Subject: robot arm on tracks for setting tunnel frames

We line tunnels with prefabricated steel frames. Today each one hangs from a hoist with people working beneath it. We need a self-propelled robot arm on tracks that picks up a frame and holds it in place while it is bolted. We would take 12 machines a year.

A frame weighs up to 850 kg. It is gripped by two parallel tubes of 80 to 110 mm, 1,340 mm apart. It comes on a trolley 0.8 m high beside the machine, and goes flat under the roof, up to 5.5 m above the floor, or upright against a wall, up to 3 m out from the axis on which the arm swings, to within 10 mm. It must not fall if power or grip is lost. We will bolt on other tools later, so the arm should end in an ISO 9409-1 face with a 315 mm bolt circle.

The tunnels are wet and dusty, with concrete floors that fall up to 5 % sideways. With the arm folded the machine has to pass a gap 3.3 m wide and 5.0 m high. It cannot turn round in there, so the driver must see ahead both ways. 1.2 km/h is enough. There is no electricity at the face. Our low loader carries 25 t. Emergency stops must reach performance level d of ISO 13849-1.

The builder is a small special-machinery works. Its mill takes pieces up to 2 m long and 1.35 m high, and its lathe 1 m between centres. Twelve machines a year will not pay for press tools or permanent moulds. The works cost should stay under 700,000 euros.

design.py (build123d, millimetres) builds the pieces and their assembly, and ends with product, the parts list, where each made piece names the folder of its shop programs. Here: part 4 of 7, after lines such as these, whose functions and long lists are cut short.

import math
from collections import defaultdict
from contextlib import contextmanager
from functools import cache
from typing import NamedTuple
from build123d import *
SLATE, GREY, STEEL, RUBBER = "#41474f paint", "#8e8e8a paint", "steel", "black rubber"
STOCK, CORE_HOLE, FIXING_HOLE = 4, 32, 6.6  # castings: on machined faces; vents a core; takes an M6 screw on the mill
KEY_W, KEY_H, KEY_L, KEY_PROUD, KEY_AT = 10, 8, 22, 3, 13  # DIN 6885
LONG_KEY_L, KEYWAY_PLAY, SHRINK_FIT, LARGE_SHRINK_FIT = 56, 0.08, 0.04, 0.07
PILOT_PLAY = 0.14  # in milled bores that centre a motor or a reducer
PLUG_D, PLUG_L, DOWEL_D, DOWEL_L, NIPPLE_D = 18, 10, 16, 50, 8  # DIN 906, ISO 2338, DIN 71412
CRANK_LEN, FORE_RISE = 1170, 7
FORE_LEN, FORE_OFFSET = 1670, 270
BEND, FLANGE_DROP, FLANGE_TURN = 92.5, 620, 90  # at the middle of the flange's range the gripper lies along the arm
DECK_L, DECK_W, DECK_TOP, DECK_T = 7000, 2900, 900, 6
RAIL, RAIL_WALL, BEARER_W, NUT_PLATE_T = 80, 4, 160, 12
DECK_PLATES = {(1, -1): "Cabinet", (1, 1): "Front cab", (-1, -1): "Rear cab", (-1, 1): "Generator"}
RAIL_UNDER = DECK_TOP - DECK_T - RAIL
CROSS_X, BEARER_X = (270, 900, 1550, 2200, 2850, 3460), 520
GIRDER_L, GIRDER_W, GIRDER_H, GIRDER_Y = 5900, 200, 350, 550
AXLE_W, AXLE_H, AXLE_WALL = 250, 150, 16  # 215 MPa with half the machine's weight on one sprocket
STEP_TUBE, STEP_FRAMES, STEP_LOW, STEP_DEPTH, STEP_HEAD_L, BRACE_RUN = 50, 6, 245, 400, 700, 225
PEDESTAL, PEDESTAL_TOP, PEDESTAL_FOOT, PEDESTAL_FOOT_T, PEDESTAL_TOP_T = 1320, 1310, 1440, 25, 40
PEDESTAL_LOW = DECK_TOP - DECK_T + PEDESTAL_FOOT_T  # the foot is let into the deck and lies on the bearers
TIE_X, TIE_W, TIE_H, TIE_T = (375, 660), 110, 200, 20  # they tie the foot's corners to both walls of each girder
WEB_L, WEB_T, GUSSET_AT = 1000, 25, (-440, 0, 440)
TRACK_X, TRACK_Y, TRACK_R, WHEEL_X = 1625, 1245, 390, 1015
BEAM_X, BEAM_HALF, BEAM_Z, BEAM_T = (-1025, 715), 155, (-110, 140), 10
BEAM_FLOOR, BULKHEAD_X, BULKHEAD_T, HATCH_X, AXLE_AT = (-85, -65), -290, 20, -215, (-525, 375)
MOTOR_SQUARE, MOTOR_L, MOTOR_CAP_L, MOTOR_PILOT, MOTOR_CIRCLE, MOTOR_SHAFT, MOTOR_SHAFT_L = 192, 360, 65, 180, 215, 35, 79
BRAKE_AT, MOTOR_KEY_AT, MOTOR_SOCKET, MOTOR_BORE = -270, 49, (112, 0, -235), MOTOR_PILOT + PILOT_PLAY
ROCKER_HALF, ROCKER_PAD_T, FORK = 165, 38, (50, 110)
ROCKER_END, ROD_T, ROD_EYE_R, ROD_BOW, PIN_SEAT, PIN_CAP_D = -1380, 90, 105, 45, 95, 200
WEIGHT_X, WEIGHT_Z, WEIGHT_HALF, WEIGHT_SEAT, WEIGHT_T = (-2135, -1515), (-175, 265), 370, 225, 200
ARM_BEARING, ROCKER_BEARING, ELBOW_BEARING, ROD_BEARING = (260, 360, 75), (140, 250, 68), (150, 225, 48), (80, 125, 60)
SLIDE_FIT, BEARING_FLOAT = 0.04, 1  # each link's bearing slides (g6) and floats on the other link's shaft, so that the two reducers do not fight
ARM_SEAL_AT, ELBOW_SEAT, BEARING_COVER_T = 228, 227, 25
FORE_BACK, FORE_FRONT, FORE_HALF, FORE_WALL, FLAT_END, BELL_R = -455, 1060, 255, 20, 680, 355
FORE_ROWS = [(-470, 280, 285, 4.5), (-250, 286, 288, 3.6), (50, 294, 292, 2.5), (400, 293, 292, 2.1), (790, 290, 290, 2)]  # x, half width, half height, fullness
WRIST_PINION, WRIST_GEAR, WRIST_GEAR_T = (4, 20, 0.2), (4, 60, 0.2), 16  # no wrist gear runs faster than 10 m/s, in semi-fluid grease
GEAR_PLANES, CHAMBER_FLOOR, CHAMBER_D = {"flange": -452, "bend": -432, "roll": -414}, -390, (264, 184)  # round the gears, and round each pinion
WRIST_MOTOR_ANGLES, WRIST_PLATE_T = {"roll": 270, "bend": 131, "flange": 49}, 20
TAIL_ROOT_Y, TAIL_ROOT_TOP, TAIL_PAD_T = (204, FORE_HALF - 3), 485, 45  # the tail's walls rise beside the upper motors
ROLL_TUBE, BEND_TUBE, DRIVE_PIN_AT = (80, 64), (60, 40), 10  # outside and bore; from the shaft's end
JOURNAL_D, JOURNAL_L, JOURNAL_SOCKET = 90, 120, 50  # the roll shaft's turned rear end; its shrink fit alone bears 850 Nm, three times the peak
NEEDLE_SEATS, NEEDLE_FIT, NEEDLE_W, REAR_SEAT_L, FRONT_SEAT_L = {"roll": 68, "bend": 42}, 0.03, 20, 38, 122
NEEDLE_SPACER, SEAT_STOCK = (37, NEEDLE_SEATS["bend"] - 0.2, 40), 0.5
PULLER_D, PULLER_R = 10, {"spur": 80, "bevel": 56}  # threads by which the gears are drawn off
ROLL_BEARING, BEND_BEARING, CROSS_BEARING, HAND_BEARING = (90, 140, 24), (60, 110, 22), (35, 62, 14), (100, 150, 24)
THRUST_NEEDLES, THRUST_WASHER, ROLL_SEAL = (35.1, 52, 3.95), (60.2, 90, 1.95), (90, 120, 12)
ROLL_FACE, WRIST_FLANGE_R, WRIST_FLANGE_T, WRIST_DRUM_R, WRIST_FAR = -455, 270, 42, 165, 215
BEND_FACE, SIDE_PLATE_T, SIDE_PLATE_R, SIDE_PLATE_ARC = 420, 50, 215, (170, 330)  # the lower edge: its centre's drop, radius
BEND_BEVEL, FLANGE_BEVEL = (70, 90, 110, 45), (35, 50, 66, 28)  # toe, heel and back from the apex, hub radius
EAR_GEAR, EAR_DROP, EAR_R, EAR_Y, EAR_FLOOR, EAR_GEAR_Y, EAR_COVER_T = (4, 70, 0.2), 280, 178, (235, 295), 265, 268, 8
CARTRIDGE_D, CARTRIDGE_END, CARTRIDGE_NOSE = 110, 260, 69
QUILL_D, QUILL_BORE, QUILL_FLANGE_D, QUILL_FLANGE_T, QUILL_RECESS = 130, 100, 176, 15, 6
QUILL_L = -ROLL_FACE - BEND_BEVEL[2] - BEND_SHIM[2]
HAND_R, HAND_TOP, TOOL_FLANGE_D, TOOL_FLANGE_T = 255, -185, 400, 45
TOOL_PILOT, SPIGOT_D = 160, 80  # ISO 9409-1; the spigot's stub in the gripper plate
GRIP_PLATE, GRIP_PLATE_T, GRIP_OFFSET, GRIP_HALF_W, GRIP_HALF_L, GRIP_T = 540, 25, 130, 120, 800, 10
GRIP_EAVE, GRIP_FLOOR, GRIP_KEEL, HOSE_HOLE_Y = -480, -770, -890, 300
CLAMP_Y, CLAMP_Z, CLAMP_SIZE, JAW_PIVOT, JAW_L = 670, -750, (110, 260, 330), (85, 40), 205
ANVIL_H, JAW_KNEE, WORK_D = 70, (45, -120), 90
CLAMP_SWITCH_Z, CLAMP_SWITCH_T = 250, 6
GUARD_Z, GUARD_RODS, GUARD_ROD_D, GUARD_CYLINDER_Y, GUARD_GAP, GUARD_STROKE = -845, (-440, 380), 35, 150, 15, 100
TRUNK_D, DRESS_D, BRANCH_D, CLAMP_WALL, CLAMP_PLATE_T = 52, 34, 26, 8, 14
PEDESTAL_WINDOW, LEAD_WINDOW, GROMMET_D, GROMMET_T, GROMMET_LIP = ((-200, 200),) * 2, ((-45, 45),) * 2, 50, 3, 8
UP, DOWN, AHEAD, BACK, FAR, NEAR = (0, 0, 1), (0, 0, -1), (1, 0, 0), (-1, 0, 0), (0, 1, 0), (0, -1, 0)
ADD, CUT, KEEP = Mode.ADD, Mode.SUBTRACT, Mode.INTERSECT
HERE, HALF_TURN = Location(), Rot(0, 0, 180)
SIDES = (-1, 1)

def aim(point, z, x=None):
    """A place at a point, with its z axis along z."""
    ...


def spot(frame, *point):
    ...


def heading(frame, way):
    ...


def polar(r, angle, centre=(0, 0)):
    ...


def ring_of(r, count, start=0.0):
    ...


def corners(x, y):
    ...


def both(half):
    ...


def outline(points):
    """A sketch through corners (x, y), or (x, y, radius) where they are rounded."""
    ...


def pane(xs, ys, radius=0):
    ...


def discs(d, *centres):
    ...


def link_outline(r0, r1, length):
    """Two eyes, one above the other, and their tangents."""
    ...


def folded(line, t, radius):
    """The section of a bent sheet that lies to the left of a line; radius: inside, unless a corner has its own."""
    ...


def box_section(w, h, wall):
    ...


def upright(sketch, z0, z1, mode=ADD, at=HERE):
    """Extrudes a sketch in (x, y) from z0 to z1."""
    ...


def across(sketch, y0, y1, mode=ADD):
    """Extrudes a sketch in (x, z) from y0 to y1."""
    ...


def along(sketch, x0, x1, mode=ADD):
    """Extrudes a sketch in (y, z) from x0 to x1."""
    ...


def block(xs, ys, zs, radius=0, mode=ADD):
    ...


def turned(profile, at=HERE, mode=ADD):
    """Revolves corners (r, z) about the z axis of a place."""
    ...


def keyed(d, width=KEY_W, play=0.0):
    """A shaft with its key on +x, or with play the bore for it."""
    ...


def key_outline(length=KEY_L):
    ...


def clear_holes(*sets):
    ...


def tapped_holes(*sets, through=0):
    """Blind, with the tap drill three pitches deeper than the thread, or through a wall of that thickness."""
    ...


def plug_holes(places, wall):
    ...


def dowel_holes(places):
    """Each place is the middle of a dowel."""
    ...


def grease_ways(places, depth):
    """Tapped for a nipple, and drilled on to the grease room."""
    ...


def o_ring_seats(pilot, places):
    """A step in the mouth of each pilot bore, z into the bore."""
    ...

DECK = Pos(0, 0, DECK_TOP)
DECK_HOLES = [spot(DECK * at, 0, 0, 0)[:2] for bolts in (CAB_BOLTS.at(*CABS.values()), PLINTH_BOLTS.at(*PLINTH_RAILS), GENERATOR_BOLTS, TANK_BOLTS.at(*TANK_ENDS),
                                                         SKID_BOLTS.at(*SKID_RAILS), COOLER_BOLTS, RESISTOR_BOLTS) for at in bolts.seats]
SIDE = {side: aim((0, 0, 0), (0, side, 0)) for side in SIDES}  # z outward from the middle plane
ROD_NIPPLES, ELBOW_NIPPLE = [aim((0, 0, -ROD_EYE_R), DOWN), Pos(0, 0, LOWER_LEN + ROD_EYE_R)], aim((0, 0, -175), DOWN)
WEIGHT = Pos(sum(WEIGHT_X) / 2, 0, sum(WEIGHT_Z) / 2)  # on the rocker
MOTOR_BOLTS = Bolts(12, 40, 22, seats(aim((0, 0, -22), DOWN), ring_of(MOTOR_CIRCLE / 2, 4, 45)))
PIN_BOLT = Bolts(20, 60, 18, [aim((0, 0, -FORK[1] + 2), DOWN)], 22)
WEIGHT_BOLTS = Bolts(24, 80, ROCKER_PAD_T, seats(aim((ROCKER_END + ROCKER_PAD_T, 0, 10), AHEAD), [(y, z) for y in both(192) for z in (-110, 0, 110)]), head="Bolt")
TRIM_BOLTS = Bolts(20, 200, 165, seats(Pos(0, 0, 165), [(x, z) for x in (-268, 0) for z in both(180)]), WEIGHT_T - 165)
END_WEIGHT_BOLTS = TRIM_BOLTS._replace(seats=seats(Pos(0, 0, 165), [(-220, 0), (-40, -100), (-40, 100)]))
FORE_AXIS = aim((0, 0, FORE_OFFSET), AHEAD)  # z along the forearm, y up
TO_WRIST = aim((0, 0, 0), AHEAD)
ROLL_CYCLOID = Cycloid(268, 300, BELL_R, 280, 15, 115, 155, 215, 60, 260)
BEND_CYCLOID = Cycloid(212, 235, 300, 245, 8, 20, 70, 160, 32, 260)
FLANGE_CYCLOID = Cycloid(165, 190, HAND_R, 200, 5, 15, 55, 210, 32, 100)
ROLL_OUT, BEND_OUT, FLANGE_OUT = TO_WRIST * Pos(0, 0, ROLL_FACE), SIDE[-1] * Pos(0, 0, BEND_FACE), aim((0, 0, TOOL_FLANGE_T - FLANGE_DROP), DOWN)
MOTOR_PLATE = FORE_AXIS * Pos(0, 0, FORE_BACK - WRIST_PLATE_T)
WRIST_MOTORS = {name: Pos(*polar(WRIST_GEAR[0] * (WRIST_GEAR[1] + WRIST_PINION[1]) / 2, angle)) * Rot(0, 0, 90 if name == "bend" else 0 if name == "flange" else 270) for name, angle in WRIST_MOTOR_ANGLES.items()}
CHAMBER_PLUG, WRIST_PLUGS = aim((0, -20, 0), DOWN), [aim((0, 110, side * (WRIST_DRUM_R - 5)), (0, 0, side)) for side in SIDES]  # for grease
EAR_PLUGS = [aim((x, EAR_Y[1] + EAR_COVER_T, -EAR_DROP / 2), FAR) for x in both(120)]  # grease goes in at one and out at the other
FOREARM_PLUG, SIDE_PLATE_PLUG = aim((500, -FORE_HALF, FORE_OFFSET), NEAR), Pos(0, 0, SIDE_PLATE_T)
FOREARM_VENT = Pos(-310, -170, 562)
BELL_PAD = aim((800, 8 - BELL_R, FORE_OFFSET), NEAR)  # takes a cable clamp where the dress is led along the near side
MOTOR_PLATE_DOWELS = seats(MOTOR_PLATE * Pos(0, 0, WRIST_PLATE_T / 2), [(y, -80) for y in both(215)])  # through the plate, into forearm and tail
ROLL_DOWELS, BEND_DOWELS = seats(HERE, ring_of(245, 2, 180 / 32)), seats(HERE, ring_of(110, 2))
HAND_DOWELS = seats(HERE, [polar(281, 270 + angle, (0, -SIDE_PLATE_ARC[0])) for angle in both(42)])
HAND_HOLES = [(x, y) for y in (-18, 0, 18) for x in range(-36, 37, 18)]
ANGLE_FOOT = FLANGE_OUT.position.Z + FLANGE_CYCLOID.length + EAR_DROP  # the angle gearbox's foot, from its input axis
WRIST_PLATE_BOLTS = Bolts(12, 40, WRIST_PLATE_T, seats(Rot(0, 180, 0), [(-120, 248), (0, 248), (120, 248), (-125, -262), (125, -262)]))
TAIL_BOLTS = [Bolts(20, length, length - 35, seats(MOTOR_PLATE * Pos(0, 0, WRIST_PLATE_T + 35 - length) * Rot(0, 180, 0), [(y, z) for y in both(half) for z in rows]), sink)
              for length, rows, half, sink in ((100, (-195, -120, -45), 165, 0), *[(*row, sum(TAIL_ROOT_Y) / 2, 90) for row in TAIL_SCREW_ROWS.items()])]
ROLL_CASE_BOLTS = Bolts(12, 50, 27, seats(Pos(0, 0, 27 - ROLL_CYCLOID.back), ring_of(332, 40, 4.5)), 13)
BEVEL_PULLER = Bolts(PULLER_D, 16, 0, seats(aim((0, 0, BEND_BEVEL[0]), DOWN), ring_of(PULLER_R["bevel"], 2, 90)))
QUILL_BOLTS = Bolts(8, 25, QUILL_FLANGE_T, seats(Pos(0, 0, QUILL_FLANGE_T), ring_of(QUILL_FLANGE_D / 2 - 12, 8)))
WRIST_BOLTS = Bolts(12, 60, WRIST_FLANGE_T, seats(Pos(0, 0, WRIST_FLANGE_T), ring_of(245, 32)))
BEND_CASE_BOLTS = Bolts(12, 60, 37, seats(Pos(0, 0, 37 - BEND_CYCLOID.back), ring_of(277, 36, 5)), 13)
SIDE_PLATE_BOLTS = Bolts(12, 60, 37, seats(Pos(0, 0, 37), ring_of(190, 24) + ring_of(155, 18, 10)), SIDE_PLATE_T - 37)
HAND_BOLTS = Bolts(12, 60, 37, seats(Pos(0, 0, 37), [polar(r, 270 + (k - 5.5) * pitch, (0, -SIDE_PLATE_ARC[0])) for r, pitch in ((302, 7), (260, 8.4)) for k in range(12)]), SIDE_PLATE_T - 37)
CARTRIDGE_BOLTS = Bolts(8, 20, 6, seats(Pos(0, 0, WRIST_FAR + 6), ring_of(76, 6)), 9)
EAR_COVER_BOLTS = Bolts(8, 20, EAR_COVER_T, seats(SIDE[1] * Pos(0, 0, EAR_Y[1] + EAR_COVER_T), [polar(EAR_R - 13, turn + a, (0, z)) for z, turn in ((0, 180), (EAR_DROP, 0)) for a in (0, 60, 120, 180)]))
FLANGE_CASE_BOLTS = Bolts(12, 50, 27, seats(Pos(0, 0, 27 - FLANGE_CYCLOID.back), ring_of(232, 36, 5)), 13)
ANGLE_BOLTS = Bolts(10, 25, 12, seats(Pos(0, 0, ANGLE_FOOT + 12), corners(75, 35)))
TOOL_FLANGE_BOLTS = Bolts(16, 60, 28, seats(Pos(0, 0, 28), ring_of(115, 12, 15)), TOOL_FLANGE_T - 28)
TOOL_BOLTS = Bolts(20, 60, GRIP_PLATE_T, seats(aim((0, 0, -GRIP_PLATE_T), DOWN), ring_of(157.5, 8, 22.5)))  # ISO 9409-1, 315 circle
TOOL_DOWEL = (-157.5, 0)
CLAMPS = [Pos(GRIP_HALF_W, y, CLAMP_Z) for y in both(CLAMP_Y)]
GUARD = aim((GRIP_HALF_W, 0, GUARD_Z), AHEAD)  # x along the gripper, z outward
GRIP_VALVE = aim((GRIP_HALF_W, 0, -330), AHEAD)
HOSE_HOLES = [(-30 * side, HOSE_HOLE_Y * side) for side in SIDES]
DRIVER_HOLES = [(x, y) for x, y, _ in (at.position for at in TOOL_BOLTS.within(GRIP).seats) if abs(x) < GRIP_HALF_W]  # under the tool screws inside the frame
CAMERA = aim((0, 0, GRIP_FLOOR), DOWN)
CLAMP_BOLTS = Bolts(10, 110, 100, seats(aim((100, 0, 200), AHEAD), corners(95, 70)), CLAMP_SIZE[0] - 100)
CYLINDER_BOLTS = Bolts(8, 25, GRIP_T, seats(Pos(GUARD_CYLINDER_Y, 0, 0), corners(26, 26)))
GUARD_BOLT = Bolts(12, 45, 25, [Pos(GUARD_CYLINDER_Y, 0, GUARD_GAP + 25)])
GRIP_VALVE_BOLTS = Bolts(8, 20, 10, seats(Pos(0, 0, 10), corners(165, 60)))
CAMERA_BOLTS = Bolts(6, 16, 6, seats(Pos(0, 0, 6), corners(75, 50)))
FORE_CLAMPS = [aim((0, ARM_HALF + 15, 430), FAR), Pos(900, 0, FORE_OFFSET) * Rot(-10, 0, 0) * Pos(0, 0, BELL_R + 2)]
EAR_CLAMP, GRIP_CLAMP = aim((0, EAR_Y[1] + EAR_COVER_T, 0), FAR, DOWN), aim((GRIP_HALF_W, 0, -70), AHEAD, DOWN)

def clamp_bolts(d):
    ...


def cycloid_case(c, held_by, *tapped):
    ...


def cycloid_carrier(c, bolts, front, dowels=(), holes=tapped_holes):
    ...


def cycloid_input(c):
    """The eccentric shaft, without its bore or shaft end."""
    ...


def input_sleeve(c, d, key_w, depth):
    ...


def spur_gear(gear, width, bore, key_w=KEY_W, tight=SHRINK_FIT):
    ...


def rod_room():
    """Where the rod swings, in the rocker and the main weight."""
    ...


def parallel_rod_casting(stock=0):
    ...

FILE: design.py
@cache
def make_parallel_rod():
    with BuildPart() as part:
        add(parallel_rod_casting())
        grease_ways(ROD_NIPPLES, 46)
    return part.part


def pin_cap():
    """Corners of the cap and seat that a rod pin and its sleeve share."""
    seat, top = PIN_SEAT / 2 - 0.04, FORK[1] + 20
    return [(0, top), (PIN_CAP_D / 2 - 1, top, 12), (PIN_CAP_D / 2 - 1, FORK[1]), (seat, FORK[1]), (seat, ROD_BEARING[2] / 2 + 1), (seat - 1, ROD_BEARING[2] / 2)]


@cache
def make_rod_pin():
    r, end = ROD_BEARING[0] / 2, 21 - FORK[1]
    with BuildPart() as part:
        turned([*pin_cap(), (r, ROD_BEARING[2] / 2), (r, end + 3), (r - 1, end), (0, end)])
        tapped_holes(PIN_BOLT)
    return part.part


@cache
def make_pin_sleeve():
    r = ROD_BEARING[0] / 2 + 0.02
    with BuildPart() as part:
        turned([*pin_cap(), (r, ROD_BEARING[2] / 2), (r, FORK[1] - 20), (0, FORK[1] - 20)])
        clear_holes(PIN_BOLT.at(Rot(180, 0, 0)))
    return part.part


def main_weight_casting(stock=0):
    (back, front), (low, top), half, wall = WEIGHT_X, WEIGHT_Z, WEIGHT_HALF + stock, 45
    bosses = discs(90, *[spot(WEIGHT * SIDE[1] * seat, 0, 0, 0)[::2] for seat in TRIM_BOLTS.seats])
    with BuildPart() as part:
        across(outline([(back, low), (front, low), (ROCKER_END - 15, -150), (ROCKER_END + stock, -150), (ROCKER_END + stock, 170), (ROCKER_END - 15, 170), (front, top), (back, top)]), *both(half))
        for side in SIDES:
            upright(outline([(front, side * (WEIGHT_HALF - 10)), (ROCKER_END - 15, side * WEIGHT_SEAT), (0, side * WEIGHT_SEAT), (0, side * 500), (front, side * 500)]), -500, 500, CUT)
        across(pane((back + wall, front - 25), (low + wall, top - wall), 25) - bosses, -500, 500, CUT)
        block((back + 10, back + wall + 50), both(10), (-80, 170))  # rib
        upright(outline([(front - 40, -310), (ROCKER_END - 65, -195), (ROCKER_END - 65, 195), (front - 40, 310)]), -115, 165, CUT)
        across(rod_room(), *both(FORK[0]), CUT)
    return part.part


@cache
def make_main_weight():
    with BuildPart() as part:
        add(main_weight_casting())
        along(discs(FIXING_HOLE, *[(y, z) for y in both(32) for z in range(70, 195, 20)]), WEIGHT_X[0], WEIGHT_X[0] + 60, CUT)
        across(discs(FIXING_HOLE, *[(WEIGHT_X[0] + 75, z) for z in range(-65, 160, 20)]), *both(15), CUT)
        tapped_holes(WEIGHT_BOLTS, TRIM_BOLTS.at(*[WEIGHT * SIDE[side] * Pos(0, 0, WEIGHT_HALF) for side in SIDES]))
    return part.part


def weight_slab(held_by, *tapped):
    with BuildPart() as part:
        block(both((WEIGHT_X[1] - WEIGHT_X[0]) / 2), both((WEIGHT_Z[1] - WEIGHT_Z[0]) / 2), (0, WEIGHT_T), 8)
        block((28, 272), both(128), (0, WEIGHT_T), 15, CUT)  # pocket for the lifting fork
        clear_holes(held_by)
        tapped_holes(*tapped)
    return part.part


@cache
def make_trim_weight():
    return weight_slab(TRIM_BOLTS, END_WEIGHT_BOLTS.at(Pos(0, 0, WEIGHT_T)))


@cache
def make_end_weight():
    return weight_slab(END_WEIGHT_BOLTS)


# ======== Forearm
def forearm_body(wall=0):
    """Lofts the forearm from its square back to its round front."""
    sections = []
    for x, half_w, half_h, full in FORE_ROWS:
        reach = [(u, v, (abs(u) ** full + abs(v) ** full) ** (-1 / full)) for u, v in ring_of(1, 24, 270)]
        points = [(x, (half_w - wall) * u * k, FORE_OFFSET + (half_h - wall) * v * k) for u, v, k in reach]
        sections.append(Face(Wire([Edge.make_spline([Vector(point) for point in points], periodic=True, parameters=list(range(25)))])))
    with BuildPart() as part:
        loft(sections)
        for side in SIDES:
            upright(outline([(-600, side * (FORE_HALF - wall)), (FLAT_END, side * (FORE_HALF - wall)), (FLAT_END + 90, side * 330), (-600, side * 330)]), -200, 800, CUT)
    return part.part


def forearm_casting(stock=0):
    front, bore, seat, floor = FORE_FRONT + stock, ROLL_CYCLOID.body_r + PILOT_PLAY / 2 - stock, ROLL_BEARING[1] / 2 - stock, CHAMBER_FLOOR + ROLL_BEARING[2] - stock
    lug, elbow_floor = FORE_HALF - 4, ELBOW_SEAT - ELBOW_BEARING[2] + stock
    chamber = lambda wall: discs(CHAMBER_D[0] + 2 * wall) + discs(CHAMBER_D[1] + 2 * wall, *[spot(at, 0, 0, 0)[:2] for at in WRIST_MOTORS.values()])
    with BuildPart() as room:
        add(forearm_body(FORE_WALL))
        block((-600, FORE_BACK + 55), both(400), (-200, 800), mode=CUT)
        upright(chamber(11), -500, CHAMBER_FLOOR + 25, CUT, FORE_AXIS)
        upright(discs(180), -500, CHAMBER_FLOOR + 42, CUT, FORE_AXIS)
        across(outline([(-300, 150), (-130, -150, 130), (130, -150, 130), (330, 150)]), *both(lug - 30))
        for side in SIDES:
            across(discs(270), side * (ELBOW_SEAT - ELBOW_BEARING[2] - 17), side * 300, CUT)
        across(discs(232), *both(lug), CUT)  # a tube closes the grease room between the elbow bearings
        upright(discs(CORE_HOLE + 40), -200, 0, CUT)
    with BuildPart() as part:
        add(forearm_body())
        block((-600, FORE_BACK - stock), both(400), (-200, 800), mode=CUT)
        turned([(0, 725), (280, 725), (BELL_R - 4, 835, 60), (BELL_R, FORE_FRONT - 10), (BELL_R, front), (0, front)], FORE_AXIS)
        across(outline([(-330, 150), (-145, -175, 150), (145, -175, 150), (360, 150)]), *both(lug))
        for at, depth in zip([*FORE_CLAMPS, BELL_PAD], (130, 45, 45)):
            upright(pane(both(25), both(50), 8), -depth, 0, at=at)
        upright(discs(44), -45, 0, at=FOREARM_VENT)
        add(room.part, mode=CUT)
        turned([(0, 770), (262, 770), (BELL_R - 26, 850), (BELL_R - 24, FORE_FRONT - 75), (ROLL_CYCLOID.body_r + 5, FORE_FRONT - 45), (bore, FORE_FRONT - 45), (bore, front), (0, front)], FORE_AXIS, CUT)
        upright(chamber(0), -500, CHAMBER_FLOOR, CUT, FORE_AXIS)  # gear chamber
        turned([(0, -400), (seat, -400), (seat, floor), (ROLL_SEAL[1] / 2 - stock, floor), (ROLL_SEAL[1] / 2 - stock, -300), (0, -300)], FORE_AXIS, CUT)
        for side in SIDES:
            across(discs(ELBOW_BEARING[1] - 2 * stock), side * elbow_floor, side * 300, CUT)
        across(discs(196), *both(lug), CUT)
        upright(pane(both(CORE_HOLE / 2), both(CORE_HOLE / 2), 8), -152, 0, CUT)
    return part.part


@cache
def make_forearm():
    with BuildPart() as part:
        add(forearm_casting())
        upright(discs(FIXING_HOLE, *[(y, z) for half in (175, 200) for y in both(half) for z in (-20, 0, 20)]), -500, -300, CUT, FORE_AXIS)
        tapped_holes(WRIST_PLATE_BOLTS.at(MOTOR_PLATE), *TAIL_BOLTS, ROLL_CASE_BOLTS.at(Pos(FORE_LEN, 0, FORE_OFFSET) * ROLL_OUT),
                     clamp_bolts(DRESS_D).at(FORE_CLAMPS[0]), clamp_bolts(BRANCH_D).at(FORE_CLAMPS[1], BELL_PAD))
        dowel_holes(MOTOR_PLATE_DOWELS)
        plug_holes([FOREARM_PLUG], FORE_WALL)
        plug_holes([FOREARM_VENT], 50)
        grease_ways([ELBOW_NIPPLE], 25)
    return part.part


@cache
def make_motor_plate():
    with BuildPart() as part:
        block(both(FORE_HALF - 2), both(283), (0, WRIST_PLATE_T), 105)
        upright(discs(MOTOR_BORE, *[spot(at, 0, 0, 0)[:2] for at in WRIST_MOTORS.values()]), 0, WRIST_PLATE_T, CUT)
        clear_holes(WRIST_PLATE_BOLTS, *[bolts.within(MOTOR_PLATE) for bolts in TAIL_BOLTS])
        tapped_holes(MOTOR_BOLTS.at(*WRIST_MOTORS.values()), through=WRIST_PLATE_T)
        o_ring_seats(MOTOR_PILOT, WRIST_MOTORS.values())
        plug_holes([CHAMBER_PLUG], WRIST_PLATE_T)
        dowel_holes([MOTOR_PLATE.inverse() * at for at in MOTOR_PLATE_DOWELS])
    return part.part


def forearm_tail_casting(stock=0):
    foot, pin, knee, waist, ear = FORE_BACK - WRIST_PLATE_T, (-CRANK_LEN, 0), -600, -740, -1030
    side_view = outline([(foot - 10, 0), (foot - 10, 30), (foot + stock, 30), (foot + stock, TAIL_ROOT_TOP), (foot - TAIL_PAD_T, TAIL_ROOT_TOP, 10), (knee - 20, 245, 160),
                         (-CRANK_LEN - 20, 110), (-CRANK_LEN, -112), (-900, -112, 300), (knee, -20, 200)]) + discs(228, pin)
    with BuildPart() as part:
        across(side_view, *both(FORE_HALF))
        for mode, wide, narrow, shift in ((KEEP, TAIL_ROOT_Y[1], FORK[1] - 5, 0), (CUT, TAIL_ROOT_Y[0], FORK[0], 10)):
            half = [(foot + 20, wide), (waist + shift, wide, 150), (ear + shift, narrow, 100), (-1400, narrow)]
            upright(outline([*half, *[(point[0], -point[1], *point[2:]) for point in half[::-1]]]), -300, TAIL_ROOT_TOP + 10, mode)
        across(pane((ear - 25, ear + 38), (50, 125), 20), *both(FORK[1] - 15))  # bridge behind the motors
        across(discs(CORE_HOLE, (knee + 30, 60)), -300, 300, CUT)
        for side in SIDES:
            along(pane((side * 118, side * (FORE_HALF - 20)), (30, 260), 12), foot - TAIL_PAD_T, foot + stock)
            across(discs(PIN_CAP_D + 10, pin), side * (FORK[1] - 10), side * (FORK[1] + stock))
        across(discs(PIN_SEAT - 2 * stock, pin), -200, 200, CUT)
    return part.part


@cache
def make_forearm_tail():
    with BuildPart() as part:
        add(forearm_tail_casting())
        clear_holes(*TAIL_BOLTS)
        dowel_holes(MOTOR_PLATE_DOWELS)
    return part.part


def drive_shaft(d, bore, start, end, needle_seats=()):
    """Ground shafting, too long for the mill, with a drive pin's hole at each end. needle_seats: diameter, mouth, and depth along z."""
    # Too long for the lathe: the seats are ground in a steady, spacers stand for outer shoulders, and the ends are eased by hand
    with BuildPart() as part:
        upright(discs(d) - discs(bore) if bore else discs(d), start, end)
        for seat, mouth, depth in needle_seats:
            floor, drilled = mouth + depth, (seat - SEAT_STOCK) / 2  # the shoulder keeps the drill's 118 degree cone
            turned([(0, mouth), (seat / 2, mouth), (seat / 2, floor), (drilled, floor), (0, floor + math.copysign(drilled / math.tan(math.radians(59)), depth))], mode=CUT)
        for z in (start + DRIVE_PIN_AT, end - DRIVE_PIN_AT):
            along(discs(KEY_W, (0, z)), d / 2 + KEY_PROUD - KEY_H, d, CUT)
    return part.part


@cache
def make_roll_shaft():
    d, bore = ROLL_TUBE
    with BuildPart() as part:
        upright(discs(d) - discs(bore), GEAR_PLANES["roll"] + JOURNAL_L - JOURNAL_SOCKET, FORE_FRONT)
        along(Pos(0, FORE_FRONT - KEY_AT) * key_outline(), d / 2 + KEY_PROUD - KEY_H, d, CUT)
    return part.part


@cache
def make_roll_journal():
    r, seat, bore, socket_r = JOURNAL_D / 2, NEEDLE_SEATS["roll"] / 2, ROLL_TUBE[1] / 2 - 1, (ROLL_TUBE[0] - LARGE_SHRINK_FIT) / 2
    start = GEAR_PLANES["roll"]
    shoulder, floor, end = start + REAR_SEAT_L, start + JOURNAL_L - JOURNAL_SOCKET, start + JOURNAL_L
    with BuildPart() as part:
        turned([(seat + 0.7, start), (r - 1, start), (r, start + 1), (r, floor - 2), (r - 0.4, floor), (r - 0.4, end - 3), (r - 1.4, end), (socket_r + 0.7, end), (socket_r, end - 2),
                (socket_r, floor), (bore, floor), (bore, shoulder), (seat, shoulder), (seat, start + 2)])
        along(Pos(0, start + KEY_AT) * key_outline(), r + KEY_PROUD - KEY_H, JOURNAL_D, CUT)
    return part.part


@cache
def make_bend_shaft():
    start, end, seat = GEAR_PLANES["bend"], FORE_LEN - BEND_BEVEL[0], NEEDLE_SEATS["bend"]
    return drive_shaft(*BEND_TUBE, start, end, [(seat, start, REAR_SEAT_L), (seat, end, -FRONT_SEAT_L)])


@cache
def make_flange_shaft():
    return drive_shaft(MOTOR_SHAFT, 0, GEAR_PLANES["flange"], FORE_LEN - FLANGE_BEVEL[0])


@cache
def make_cross_shaft():
    start, end, r, width = FLANGE_BEVEL[0], EAR_GEAR_Y + WRIST_GEAR_T, MOTOR_SHAFT / 2, CROSS_BEARING[2]
    with BuildPart() as part:
        upright(discs(MOTOR_SHAFT), start, end)
        chamfer(part.edges().filter_by(GeomType.CIRCLE), 1)
        upright(discs(42), CARTRIDGE_NOSE + width, CARTRIDGE_END - width)  # shoulders for the bearings
        for z in (start + KEY_AT, end - KEY_AT):
            along(Pos(0, z) * key_outline(), r + KEY_PROUD - KEY_H, MOTOR_SHAFT, CUT)
    return part.part


@cache
def make_keyed_spacer(size):
    bore, outside, width = size
    with BuildPart() as part:
        upright(discs(outside) - keyed(bore + 0.4, KEY_W + 0.4, 0.5), 0, width)
    return part.part


@cache
def make_key(length):
    with BuildPart() as part:
        along(key_outline(length), KEY_PROUD - KEY_H, KEY_PROUD)
    return part.part


@cache
def make_drive_pin():
    with BuildPart() as part:
        along(discs(KEY_W + 0.015), KEY_PROUD - KEY_H, KEY_PROUD)
    return part.part


@cache
def make_wrist_pinion():
    return spur_gear(WRIST_PINION, WRIST_GEAR_T, MOTOR_SHAFT)


def shaft_gear(bore, tight=SHRINK_FIT):
    with BuildPart() as part:
        add(spur_gear(WRIST_GEAR, WRIST_GEAR_T, bore, tight=tight))
        upright(discs(PULLER_D, *ring_of(PULLER_R["spur"], 2, 90)), 0, WRIST_GEAR_T, CUT)
    return part.part


@cache
def make_flange_gear():
    return shaft_gear(MOTOR_SHAFT)


@cache
def make_bend_gear():
    return shaft_gear(BEND_TUBE[0])


@cache
def make_roll_gear():
    return shaft_gear(JOURNAL_D, LARGE_SHRINK_FIT)


@cache
def make_ear_gear():
    return spur_gear(EAR_GEAR, WRIST_GEAR_T, MOTOR_SHAFT)


# ======== Wrist
@cache
def make_roll_reducer_case():
    return cycloid_case(ROLL_CYCLOID, ROLL_CASE_BOLTS)


@cache
def make_roll_reducer_carrier():
    pilot, seat, depth = QUILL_D / 2, BEND_BEARING[1] / 2, QUILL_RECESS + BEND_BEARING[2]
    front = [(0, 0), (pilot, 0), (pilot, -QUILL_RECESS), (seat, -QUILL_RECESS), (seat, -depth), (48, -depth), (48, -60)]
    with BuildPart() as part:
        add(cycloid_carrier(ROLL_CYCLOID, WRIST_BOLTS, front, ROLL_DOWELS))
        tapped_holes(QUILL_BOLTS)
    return part.part


@cache
def make_roll_reducer_input():
    return input_sleeve(ROLL_CYCLOID, ROLL_TUBE[0], KEY_W, ROLL_CYCLOID.length)


@cache
def make_bevel_quill():
    """Its bearing stands off the seat's floor: the bevel's thrust goes through the spacer to the bearing in the carrier."""
    r, bore, seat, flange = QUILL_D / 2, QUILL_BORE / 2, BEND_BEARING[1] / 2, QUILL_FLANGE_D / 2
    pilot, back, floor = r - 0.01, 1 - QUILL_RECESS, QUILL_L - BEND_BEARING[2] - BEARING_FLOAT
    with BuildPart() as part:
        turned([(bore, back), (pilot - 1, back), (pilot, back + 1), (pilot, 0), (flange, 0), (flange, QUILL_FLANGE_T), (r, QUILL_FLANGE_T, 3), (r, QUILL_L - 1), (r - 1, QUILL_L),
                (seat + 1, QUILL_L), (seat, QUILL_L - 1), (seat, floor), (bore, floor)])
        clear_holes(QUILL_BOLTS)
    return part.part


def wrist_body_casting(stock=0):
    flange, near, bore = ROLL_FACE + WRIST_FLANGE_T, BEND_CYCLOID.back - BEND_FACE - stock, BEND_CYCLOID.body_r + PILOT_PLAY / 2 - stock
    with BuildPart() as part:
        turned([(0, ROLL_FACE - stock), (WRIST_FLANGE_R, ROLL_FACE - stock), (WRIST_FLANGE_R - 1, flange, 8), (218, flange, 8), (198, -370), (140, -200, 100), (138, -60), (0, -60)], TO_WRIST)
        turned([(0, near), (BEND_CYCLOID.flange_r, near), (BEND_CYCLOID.flange_r, -340), (BEND_CYCLOID.flange_r - 3, -232, 30), (WRIST_DRUM_R, -168, 30), (WRIST_DRUM_R - 4, WRIST_FAR - 6, 20), (95, WRIST_FAR - 6),
                (95, WRIST_FAR + stock), (0, WRIST_FAR + stock)], SIDE[1])
        turned([(0, -500), (185, -500), (183, -390), (120, -205), (116, -60), (0, -60)], TO_WRIST, CUT)
        turned([(0, near), (bore, near), (bore, -305), (268, -305), (268, -246, 15), (WRIST_DRUM_R - 22, -184, 30), (WRIST_DRUM_R - 24, WRIST_FAR - 40, 15),
                (CARTRIDGE_D / 2 - stock, WRIST_FAR - 40), (CARTRIDGE_D / 2 - stock, 300), (0, 300)], SIDE[1], CUT)
    return part.part


@cache
def make_wrist_body():
    with BuildPart() as part:
        add(wrist_body_casting())
        clear_holes(WRIST_BOLTS.at(ROLL_OUT))
        tapped_holes(BEND_CASE_BOLTS.at(BEND_OUT), CARTRIDGE_BOLTS.at(SIDE[1]))
        plug_holes(WRIST_PLUGS, 22)
        dowel_holes([ROLL_OUT * at for at in ROLL_DOWELS])
    return part.part


@cache
def make_bevel_gear(size, bore):
    toe, heel, back, hub = size
    with BuildPart() as part:
        turned([(0, toe), (toe - 0.5, toe), (heel - 0.5, heel), (heel - 6, heel + 6), (hub, heel + 6), (hub, back), (0, back)])
        upright(keyed(bore - SHRINK_FIT, KEY_W + KEYWAY_PLAY, 0.3), toe, back, CUT)
    return part.part


@cache
def make_bend_bevel_pinion():
    with BuildPart() as part:
        add(make_bevel_gear(BEND_BEVEL, BEND_TUBE[0]))
        tapped_holes(BEVEL_PULLER)
    return part.part


@cache
def make_bend_reducer_case():
    return cycloid_case(BEND_CYCLOID, BEND_CASE_BOLTS)


@cache
def make_bend_reducer_carrier():
    return cycloid_carrier(BEND_CYCLOID, SIDE_PLATE_BOLTS, [(0, 0), (6, 0), (6, -60)], BEND_DOWELS)


@cache
def make_bend_reducer_input():
    with BuildPart() as part:
        turned(cycloid_input(BEND_CYCLOID))
        upright(discs(55), BEND_BEVEL[2] - BEND_FACE, -150)
        upright(keyed(MOTOR_SHAFT), BEND_BEVEL[0] - BEND_FACE, BEND_BEVEL[2] - BEND_FACE)
    return part.part


def side_plate_outline():
    drop, r = SIDE_PLATE_ARC
    return discs(2 * SIDE_PLATE_R) + (pane(both(SIDE_PLATE_R), (-drop - r - 10, 0)) & discs(2 * r, (0, -drop)))


@cache
def make_wrist_side_plate():
    with BuildPart() as part:
        upright(side_plate_outline(), 0, SIDE_PLATE_T)
        clear_holes(SIDE_PLATE_BOLTS, HAND_BOLTS)
        dowel_holes(BEND_DOWELS + HAND_DOWELS)
        plug_holes([SIDE_PLATE_PLUG], SIDE_PLATE_T)
    return part.part


@cache
def make_bearing_cartridge():
    pilot, seat, journal, width = CARTRIDGE_D / 2 - 0.02, CROSS_BEARING[1] / 2, HAND_BEARING[0] / 2 - 0.005, CROSS_BEARING[2]
    nose, end, shoulder = CARTRIDGE_NOSE, CARTRIDGE_END, CARTRIDGE_END - HAND_BEARING[2]
    with BuildPart() as part:
        turned([(seat, nose), (pilot - 2, nose), (pilot, nose + 4), (pilot, WRIST_FAR), (92, WRIST_FAR), (92, WRIST_FAR + 15), (journal + 5, WRIST_FAR + 15), (journal + 5, shoulder),
                (journal, shoulder), (journal, end - 1), (journal - 1, end), (seat, end), (seat, end - width), (25, end - width), (25, nose + width), (seat, nose + width)])
        clear_holes(CARTRIDGE_BOLTS)
    return part.part


def hand_casting(stock=0):
    seat, bore, lower = FLANGE_OUT.position.Z + FLANGE_CYCLOID.back - stock, FLANGE_CYCLOID.body_r + PILOT_PLAY / 2 - stock, (0, -EAR_DROP)
    with BuildPart() as bracket:
        across(side_plate_outline() - discs(2 * BEND_CYCLOID.flange_r + 20), -BEND_FACE - stock, -110)
        along(outline([(-BEND_FACE + 45, -520), (-100, -430), (-100, -520)]), -300, 300, CUT)
        along(outline([(-BEND_FACE + 45, -220), (-210, -350), (-100, -365), (-100, -200), (-BEND_FACE + 45, -200)]), -300, 300, CUT)
    with BuildPart() as room:
        across((pane(both(185), (-440, 0)) & discs(2 * SIDE_PLATE_ARC[1] - 50, (0, -SIDE_PLATE_ARC[0]))) - discs(2 * BEND_CYCLOID.flange_r + 70), 45 - BEND_FACE, -135)
        along(outline([(-BEND_FACE, -220), (-215, -380), (-100, -390), (-100, 0), (-BEND_FACE, 0)]), -300, 300, CUT)
    with BuildPart() as part:
        turned([(0, HAND_TOP), (55, HAND_TOP), (108, -215, 60), (HAND_R - 3, -360, 40), (HAND_R, -510), (HAND_R, seat), (0, seat)])
        add(bracket.part)
        add(room.part, mode=CUT)
        across(pane(both(90), (-440, -228), 40), 60, EAR_Y[0] + 5)
        across(Pos(*lower) * link_outline(EAR_R, EAR_R, EAR_DROP), EAR_Y[0], EAR_Y[1] + stock)
        across(Pos(*lower) * link_outline(EAR_R - 26, EAR_R - 26, EAR_DROP), EAR_FLOOR, 400, CUT)
        turned([(0, HAND_TOP - 20), (52, HAND_TOP - 20), (98, -233), (222, -357, 20), (222, -475), (bore, -475), (bore, seat), (0, seat)], mode=CUT)
        across(discs(HAND_BEARING[1] - 2 * stock) + discs(CROSS_BEARING[1] - 2 * stock, lower), 200, 400, CUT)
        across(discs(70, lower), 50, EAR_Y[0] + 5, CUT)
    return part.part


@cache
def make_hand():
    with BuildPart() as part:
        add(hand_casting())
        tapped_holes(HAND_BOLTS.at(BEND_OUT), FLANGE_CASE_BOLTS.at(FLANGE_OUT), EAR_COVER_BOLTS)
        dowel_holes([BEND_OUT * at for at in HAND_DOWELS])
        across(discs(FIXING_HOLE, *[polar(EAR_R - 13, angle) for angle in (20, 40, 80, 100, 140, 160)], *[(x, z) for x in both(EAR_R - 13) for z in (-40, -80, -120)]), *EAR_Y, CUT)
        upright(discs(FIXING_HOLE, *HAND_HOLES), HAND_TOP - 20, HAND_TOP, CUT)
    return part.part


@cache
def make_blanking_plug():
    with BuildPart() as part:
        turned([(0, -9), (3, -9), (3.6, -7), (3.6, 0), (5, 0), (5, 1.5), (0, 1.5)])
    return part.part


@cache
def make_ear_cover():
    with BuildPart() as part:
        across(Pos(0, -EAR_DROP) * link_outline(EAR_R, EAR_R, EAR_DROP), EAR_Y[1], EAR_Y[1] + EAR_COVER_BOLTS.grip)
        clear_holes(EAR_COVER_BOLTS)
        plug_holes(EAR_PLUGS, EAR_COVER_T)
        tapped_holes(clamp_bolts(BRANCH_D).at(EAR_CLAMP), through=EAR_COVER_T)
    return part.part


@cache
def make_angle_gearbox():
    with BuildPart() as part:
        across(discs(104), -50, 75)
        upright(discs(96), ANGLE_FOOT, -10)
        block(both(90), both(50), (ANGLE_FOOT, ANGLE_FOOT + ANGLE_BOLTS.grip), 10)
        turned([(0, 22), (37, 22), (37, 36.1), (27.05, 36.1), (27.05, 59.9), (32.05, 59.9), (32.05, 66.1), (27.05, 66.1), (27.05, 80), (0, 80)], SIDE[1], CUT)
        turned([(0, 22), (37, 22), (37, 36.1), (22.05, 36.1), (22.05, 59.9), (27.05, 59.9), (27.05, 66.1), (22.05, 66.1), (22.05, 100), (0, 100)], Rot(180, 0, 0), CUT)
        clear_holes(ANGLE_BOLTS)
    return part.part


@cache
def make_angle_gearbox_input():
    with BuildPart() as part:
        turned([(0, 25), (24.5, 25), (35.5, 36), (27, 36), (27, 60), (32, 60), (32, 66), (27, 66), (27, 78), (0, 78)], SIDE[1])
        upright(keyed(MOTOR_SHAFT + 0.03, KEY_W + 0.03, 0.3), FLANGE_BEVEL[0], 80, CUT, SIDE[1])
    return part.part


@cache
def make_angle_gearbox_output():
    with BuildPart() as part:
        turned([(0, -25), (24.5, -25), (35.5, -36), (22, -36), (22, -60), (27, -60), (27, -66), (22, -66), (22, ANGLE_FOOT), (0, ANGLE_FOOT)])
        upright(keyed(MOTOR_SHAFT), ANGLE_FOOT - 55, ANGLE_FOOT)
    return part.part


@cache
def make_flange_reducer_case():
    return cycloid_case(FLANGE_CYCLOID, FLANGE_CASE_BOLTS, ANGLE_BOLTS.at(Pos(0, 0, -EAR_DROP)).within(FLANGE_OUT))


@cache
def make_flange_reducer_carrier():
    return cycloid_carrier(FLANGE_CYCLOID, TOOL_FLANGE_BOLTS, [(0, 0), (80, 0), (80, -10), (20, -10), (20, -60)])


@cache
def make_flange_reducer_input():
    return input_sleeve(FLANGE_CYCLOID, MOTOR_SHAFT, KEY_W, 60)


@cache
def make_tool_flange():
    r, pilot, face = TOOL_FLANGE_D / 2, TOOL_PILOT / 2, TOOL_FLANGE_T
    with BuildPart() as part:
        turned([(0, -8), (79, -8), (79.98, -7), (79.98, 0), (r, 0), (r, face - 2), (r - 2, face), (pilot + 1, face), (pilot, face - 1), (pilot, face - 10), (0, face - 10)])  # ISO 9409-1: pilot H7
        clear_holes(TOOL_FLANGE_BOLTS)
        tapped_holes(TOOL_BOLTS.at(Pos(0, 0, -FLANGE_DROP)).within(FLANGE_OUT), through=face)
        upright(discs(DOWEL_D, TOOL_DOWEL), 0, face, CUT)
    return part.part


# ======== Gripper
@cache
def make_gripper_plate():
    with BuildPart() as part:
        block(both(GRIP_PLATE / 2), both(GRIP_PLATE / 2 + 20), (-GRIP_PLATE_T, 0), 30)
        clear_holes(TOOL_BOLTS)
        upright(discs(DOWEL_D, TOOL_DOWEL) + discs(SPIGOT_D), -GRIP_PLATE_T, 0, CUT)
    return part.part


@cache
def make_gripper_spigot():
    stub, pilot = (SPIGOT_D + SHRINK_FIT) / 2, TOOL_PILOT / 2 - 0.02
    with BuildPart() as part:
        turned([(0, -22), (stub - 1, -22), (stub, -20), (stub, 0), (pilot, 0), (pilot, 7), (pilot - 1, 8), (0, 8)])
    return part.part

@cache
def make_gripper_side():
    half = [(GRIP_PLATE / 2, -GRIP_PLATE_T), (GRIP_HALF_L, GRIP_EAVE, 30), (GRIP_HALF_L, GRIP_FLOOR), (600, GRIP_FLOOR), (520, GRIP_KEEL, 20)]
    span = (GRIP_HALF_W - GRIP_T, GRIP_HALF_W)
    with BuildPart() as part:
        along(outline([*half, *[(-point[0], *point[1:]) for point in half[::-1]]]), *span)
        for side in SIDES:
            along(outline([(side * 240, -170, 25), (side * 490, -390, 25), (side * 490, -690, 25), (side * 240, -690, 25)]), *span, CUT)
        along(pane(both(170), (-690, -490), 25), *span, CUT)
        along(discs(GUARD_ROD_D + 2, *[(y, GUARD_Z) for y in (*GUARD_RODS, GUARD_CYLINDER_Y)]), *span, CUT)
        clear_holes(CYLINDER_BOLTS.at(GUARD))
        tapped_holes(CLAMP_BOLTS.at(*CLAMPS), GRIP_VALVE_BOLTS.at(GRIP_VALVE), through=GRIP_T)
    return part.part


@cache
def make_gripper_hood():
    top, eave = Vector(GRIP_PLATE / 2 + 4, -GRIP_PLATE_T - 6), Vector(GRIP_HALF_L - 2, GRIP_EAVE)
    slope = aim((0, eave.X, eave.Y), (0, top.Y - eave.Y, eave.X - top.X))
    with BuildPart() as part:
        along(folded([(eave.X, GRIP_FLOOR), (eave.X, eave.Y), (top.X, top.Y)], 6, 20), *both(GRIP_HALF_W - GRIP_T))
        across(pane(both(80), (GRIP_FLOOR + 70, GRIP_EAVE - 45), 10), GRIP_HALF_L - 20, GRIP_HALF_L, CUT)
        for span in ((-330, -70), (-640, -390)):
            upright(pane(both(70), span, 10), -10, 5, CUT, slope)
    return part.part


@cache
def make_gripper_floor():
    with BuildPart() as part:
        block(both(GRIP_HALF_W - GRIP_T), both(GRIP_HALF_L - 8), (GRIP_FLOOR, GRIP_FLOOR + GRIP_T))
        upright(discs(GROMMET_D, (0, 0), *HOSE_HOLES), GRIP_FLOOR, GRIP_FLOOR + GRIP_T, CUT)  # for the camera's plug and the hoses
        upright(discs(34, *DRIVER_HOLES), GRIP_FLOOR, GRIP_FLOOR + GRIP_T, CUT)
        tapped_holes(CAMERA_BOLTS.at(CAMERA), through=GRIP_T)
    return part.part


@cache
def make_gripper_gusset():
    inner, outer = GRIP_OFFSET - GRIP_HALF_W, 15 - GRIP_PLATE / 2
    with BuildPart() as part:
        across(outline([(inner, -GRIP_PLATE_T), (outer, -GRIP_PLATE_T), (outer - 90, -150, 40), (inner - 60, -460), (inner, -460)]), *both(GRIP_T / 2))
        across(outline([(inner - 50, -70, 12), (outer + 20, -70, 12), (inner - 50, -200, 12)]), *both(GRIP_T), CUT)
    return part.part


@cache
def make_locating_post():
    with BuildPart() as part:
        upright(box_section(80, 40, 3), -270, 0)
    return part.part


@cache
def make_guard_guide():
    with BuildPart() as part:
        upright(discs(42.4) - discs(36), GRIP_T - 2 * GRIP_HALF_W, -GRIP_T)
    return part.part


@cache
def make_guard_rod():
    with BuildPart() as part:
        upright(discs(GUARD_ROD_D), 15 - 2 * GRIP_HALF_W, 130)
    return part.part


@cache
def make_guard_bar():
    with BuildPart() as part:
        upright(pane((GUARD_RODS[0] - 35, GUARD_RODS[1] + 35), both(35), 15) - discs(GUARD_ROD_D + 0.4, *[(x, 0) for x in GUARD_RODS]), GUARD_GAP, GUARD_GAP + GUARD_BOLT.grip)
        clear_holes(GUARD_BOLT)
    return part.part


@cache
def make_guard_cylinder():
    with BuildPart() as part:
        block(both(36), both(36), (-190, -GRIP_T), 6)
        turned([(0, 0), (12.55, 0), (12.55, -45), (20.05, -45), (20.05, -70 - GUARD_STROKE), (0, -70 - GUARD_STROKE)], mode=CUT)
        tapped_holes(CYLINDER_BOLTS.at(Pos(-GUARD_CYLINDER_Y, 0, 0)))
    return part.part


@cache
def make_guard_piston():
    with BuildPart() as part:
        turned([(0, GUARD_GAP), (12.5, GUARD_GAP), (12.5, -45 - GUARD_STROKE), (20, -45 - GUARD_STROKE), (20, -70 - GUARD_STROKE), (0, -70 - GUARD_STROKE)])
        tapped_holes(GUARD_BOLT.at(Pos(-GUARD_CYLINDER_Y, 0, 0)))
    return part.part


@cache
def make_clamp_body():
    thick, wide, high = CLAMP_SIZE
    with BuildPart() as part:
        block((0, thick), both(wide / 2), (0, high), 6)
        block((0, thick + 8), both(wide / 2 + 8), (0, 14), 6)
        upright(discs(90, (thick / 2, 0)), high, high + 90)  # its cylinder
        block((25, 85), both(30), (high + 90, high + 130), 4)  # its lock valve
        for side in SIDES:
            across(Pos(thick / 2, CLAMP_SWITCH_Z) * pane(both(25), both(45), 4), side * wide / 2, side * (wide / 2 + CLAMP_SWITCH_T))  # covers of its position switch
        block((24.9, thick - 24.9), both(wide / 2 + 10), (-1, 85), mode=CUT)
        block((30, thick - 30), both(22), (-ANVIL_H, 85), 4)  # anvil
        along(discs(25, *[(y, JAW_PIVOT[1]) for y in both(JAW_PIVOT[0])]), 10, thick - 10)
        clear_holes(CLAMP_BOLTS)
    return part.part


@cache
def make_clamp_arm():
    y, z = JAW_KNEE
    with BuildPart() as part:
        along(outline([(-33, -12), (y - 30, z, 60), (-21, 11 - JAW_L), (21, -11 - JAW_L), (y + 30, z, 60), (33, 12)]), -30, 30)
        along(discs(72) + discs(48, (0, -JAW_L)), -30, 30)
        along(discs(25.1), -30, 30, CUT)
        along(discs(56, (0, -JAW_L)), -18, 18)  # roller
        across(discs(14, (0, z + 25), (0, z - 25)), y + 8, y + 40, CUT)
    return part.part


@cache
def make_gripper_valve():
    with BuildPart() as part:
        block(both(180), both(75), (0, GRIP_VALVE_BOLTS.grip), 6)
        block(both(150), both(75), (0, 80))
        for k in range(6):
            block((-145 + 50 * k, -105 + 50 * k), both(60), (80, 120), 5)
        clear_holes(GRIP_VALVE_BOLTS)
    return part.part


@cache
def make_camera():
    with BuildPart() as part:
        block(both(90), both(60), (0, CAMERA_BOLTS.grip), 8)
        block(both(90), both(35), (0, 65), 12)
        upright(discs(34, (-55, 0), (0, 0), (55, 0)), 61, 65, CUT)
        clear_holes(CAMERA_BOLTS)
    return part.part


# ======== Cable clamps
@cache
def make_cable_clamp(d):
    high = d + 2 * CLAMP_WALL
    with BuildPart() as part:
        along(pane(both(47), (0, high), 3) - discs(d, (0, high / 2)), -15, 15)
        clear_holes(clamp_bolts(d))
    return part.part


@cache
def make_grommet(window=None):
    rim = lambda by: pane(*[both((high - low) / 2 + by) for low, high in window], 20 + by) if window else discs(GROMMET_D + 2 * by)
    with BuildPart() as part:
        upright(rim(GROMMET_LIP), 0, GROMMET_T)
        upright(rim(-0.1), -DECK_T if window else -GRIP_T, 0)
        upright(rim(-GROMMET_T), -GRIP_T, GROMMET_T, CUT)
    return part.part


@cache
def make_clamp_plate():
    with BuildPart() as part:
        block(both(18), both(50), (-CLAMP_PLATE_T, 0), 3)
        tapped_holes(clamp_bolts(DRESS_D), through=CLAMP_PLATE_T)
    return part.part


# ======== Fitting: each copy's place, body, joins and step in the order of assembly
PLACES, BODIES, JOINS, BENCHES = defaultdict(list), defaultdict(list, carrier=[]), [], [[]]
JOINTS, COUPLES, DRIVES, STOPS, SPRINGS = [], [], [], [], []
MOTORS, UNITS, HOLDS, EARTHS = {}, {}, {}, {}


def place(name, at, body="carrier"):
    PLACES[name].append(at)
    BODIES[body].append(f"{name}-{len(PLACES[name])}")
    return BODIES[body][-1]


def way_in(way, travel):
    """A direction and how far, or a list of moves from the place outward."""
    return {} if not BENCHES[-1] else {"path": way} if isinstance(way, list) else {"from": way, "travel": travel}


def step(copies, way, travel=400):
    BENCHES[-1].append({"put": copies, **way_in(way, travel)})
    return copies


def join(copies, others, how):
    JOINS.extend([a, b, how] for a in copies for b in others)


def pair(copies, others, how):
    JOINS.extend([a, b, how] for a, b in zip(copies, others))


def fit(name, places, way=UP, body="carrier", on=(), how="weld", travel=400):
    copies = step([place(name, at, body) for at in (places if isinstance(places, list) else [places])], way, travel)
    join(copies, on, how)
    return copies


def fit_unit(at, way, *parts, travel=400):
    """The parts (name, body) of a bought unit."""
    return step([place(name, at, body) for name, body in parts], way, travel)


def fit_bearing(name, at, way, housing, outer_body, inner_body):
    outer, inner = fit_unit(at, way, (f"{name} outer ring", outer_body), (f"{name} inner ring", inner_body))
    join([outer], housing, "glue")
    return [inner]


def fasten(bolts, frame=HERE, body="carrier", then=()):
    places, travel = bolts.at(frame).seats, bolts.length + bolts.sink + 2
    way = [heading(places[0], (0, 0, travel)), *then] if then else heading(places[0], UP)
    return fit(f"{bolts.head} M{bolts.d}x{bolts.length}", places, way, body, travel=travel)


def fit_dowels(places, frame, way, body, on):
    fit("Dowel", [frame * at * Pos(0, 0, -DOWEL_L / 2) for at in places], way, body, on, "press", DOWEL_L)


def fit_nipples(places, frame, body):
    for at in places:
        fit("Grease nipple", frame * at, heading(frame * at, UP), body, travel=30)


@contextmanager
def aside(name, way, travel=1000):
    """What is built by itself, and then put in as one."""
    BENCHES.append([])
    yield
    steps = BENCHES.pop()
    BENCHES[-1] += [{"group": name, "steps": steps}, {"put": [f"@{name}"], **way_in(way, travel)}]


@contextmanager
def welds_first():
    """Of these steps, those that weld come before all that heat and paint would spoil."""
    start = len(BENCHES[-1])
    yield
    welded = {copy for copy, _, how in JOINS if how == "weld"}
    BENCHES[-1][start:] = sorted(BENCHES[-1][start:], key=lambda one: welded.isdisjoint(one["put"]))


def joint(name, on, frame, axis=UP, moves=None, kind="hinge", **more):
    JOINTS.append({"name": name, "type": kind, "on": on, "moves": moves or name, "at": spot(frame, 0, 0, 0), "axis": heading(frame, axis), **more})


def couple(follows, drive, ratio, between, **more):
    COUPLES.append({"follows": follows, "drive": drive, "ratio": ratio, "between": between, **more})


def drive(name, by, rated, peak, speed, **more):
    DRIVES.append({"joint": name, "by": by, "rated": rated, "peak": peak, "speed": speed, "brake": True, **more})


def made(folder, material, finish, **more):
    return {"folder": folder, "material": material, "finish": finish, **more}


def bought(name, grams, finish=STEEL, **more):
    return {"bought": name, "grams": grams, "finish": finish, "material": "steel", **more}


def fit_deck():
    rail_z, step_y = RAIL_UNDER + RAIL / 2, [(k / (STEP_FRAMES - 1) - 0.5) * (DECK_W - STEP_TUBE) for k in range(STEP_FRAMES)]
    girders = fit("Girder", [Pos(0, y, RAIL_UNDER - GIRDER_H / 2) for y in both(GIRDER_Y)])
    axle_x = [sx * (TRACK_X + x) for sx in SIDES for x in AXLE_AT]
    axles = fit("Cross axle", [Pos(x, 0, RAIL_UNDER - GIRDER_H - AXLE_H / 2) for x in axle_x], DOWN, on=girders)
    for sy in SIDES:
        pair(fit("Axle flange", [aim((x, sy * (TRACK_Y - BEAM_HALF), TRACK_R), (0, -sy, 0)) for x in axle_x], (0, sy, 0)), axles, "weld")
    beams = fit("Cross beam", [Pos(sx * x, 0, rail_z) for x in CROSS_X for sx in SIDES])
    join(beams[:-2], girders, "weld")
    bearers = fit("Pedestal bearer", [Pos(x, 0, rail_z) for x in both(BEARER_X)], on=girders)
    edges = defaultdict(list)
    for sy, girder in zip(SIDES, girders):
        for sx in SIDES:
            edges[sx] += fit("Edge rail", Pos(sx * DECK_L / 4, sy * (DECK_W - RAIL) / 2, rail_z), (0, sy, 0), on=(beams + bearers)[sx > 0::2])
        places = [Pos(x, sy * (GIRDER_Y + GIRDER_W / 2), RAIL_UNDER) * Rot(0, 0, 90 - 90 * sy) for x in both(CROSS_X[0])]
        pair(fit("Deck bracket", places, DOWN, on=[girder]), beams, "weld")
    for end, sx in enumerate(SIDES):
        outer, inner = sx * (DECK_L - STEP_TUBE) / 2, sx * (DECK_L / 2 - STEP_DEPTH + STEP_TUBE / 2)
        heads = fit("Step head", [aim((sx * DECK_L / 2, y, RAIL_UNDER - STEP_TUBE / 2), (-sx, 0, 0)) for y in step_y], DOWN)
        join(heads[1:-1], beams[end - 4::2], "weld")
        pair([heads[0], heads[-1]], edges[sx], "weld")
        rails = []
        for x in (outer, inner):
            posts = fit("Step post", [Pos(x, y, STEP_LOW + STEP_TUBE) for y in step_y], DOWN)
            pair(posts, heads, "weld")
            rails += fit("Step rail", aim((x, -DECK_W / 2, STEP_LOW + STEP_TUBE / 2), FAR), DOWN, on=posts)
        fit("Step rung", [aim((inner + sx * STEP_TUBE / 2, y, STEP_LOW + STEP_TUBE / 2), (sx, 0, 0)) for y in step_y], DOWN, on=rails)
        x, z = inner - sx * (STEP_TUBE + BRACE_RUN) / 2, RAIL_UNDER - STEP_TUBE - BRACE_RUN / 2
        braces = fit("Step brace", [aim((x, y, z), (-sx, 0, 1), (-sx, 0, -1)) for y in step_y], (-sx, 0, -1))
        pair(braces * 2, heads + posts, "weld")
    ties = []
    for y, girder in zip(both(GIRDER_Y), girders):
        ties += fit("Pedestal tie", [Pos(sx * x, y + dy, DECK_TOP - DECK_T) for x in TIE_X for sx, dy in corners(1, (GIRDER_W + TIE_T) / 2)], on=[girder])
    with aside("pedestal", UP):
        foot, webs = fit("Pedestal foot", Pos(0, 0, PEDESTAL_LOW), on=ties + bearers + beams[:2]), []
        for quarter in range(4):
            side = Pos(0, 0, PEDESTAL_LOW) * Rot(0, 0, 90 * quarter)
            webs += fit("Pedestal web", side * Pos(WEB_T / 2, WEB_L / 2, 0), on=foot + webs[-1:])
            fit("Pedestal gusset", [side * Pos(x, (WEB_L + WEB_T) / 2, 0) for x in GUSSET_AT], on=foot + webs[-1:])
        fit("Pedestal top", Pos(0, 0, PEDESTAL_TOP), on=webs)
    for (sx, sy), name in DECK_PLATES.items():
        with aside(f"{name.lower()} deck", UP):
            plate = fit(f"{name} deck plate", DECK, on=(beams + bearers)[sx > 0::2] + foot)
            fit("Nut plate", [aim((x, y, DECK_TOP - DECK_T), DOWN) for x, y in DECK_HOLES if x * sx > 0 and y * sy > 0], DOWN, on=plate)
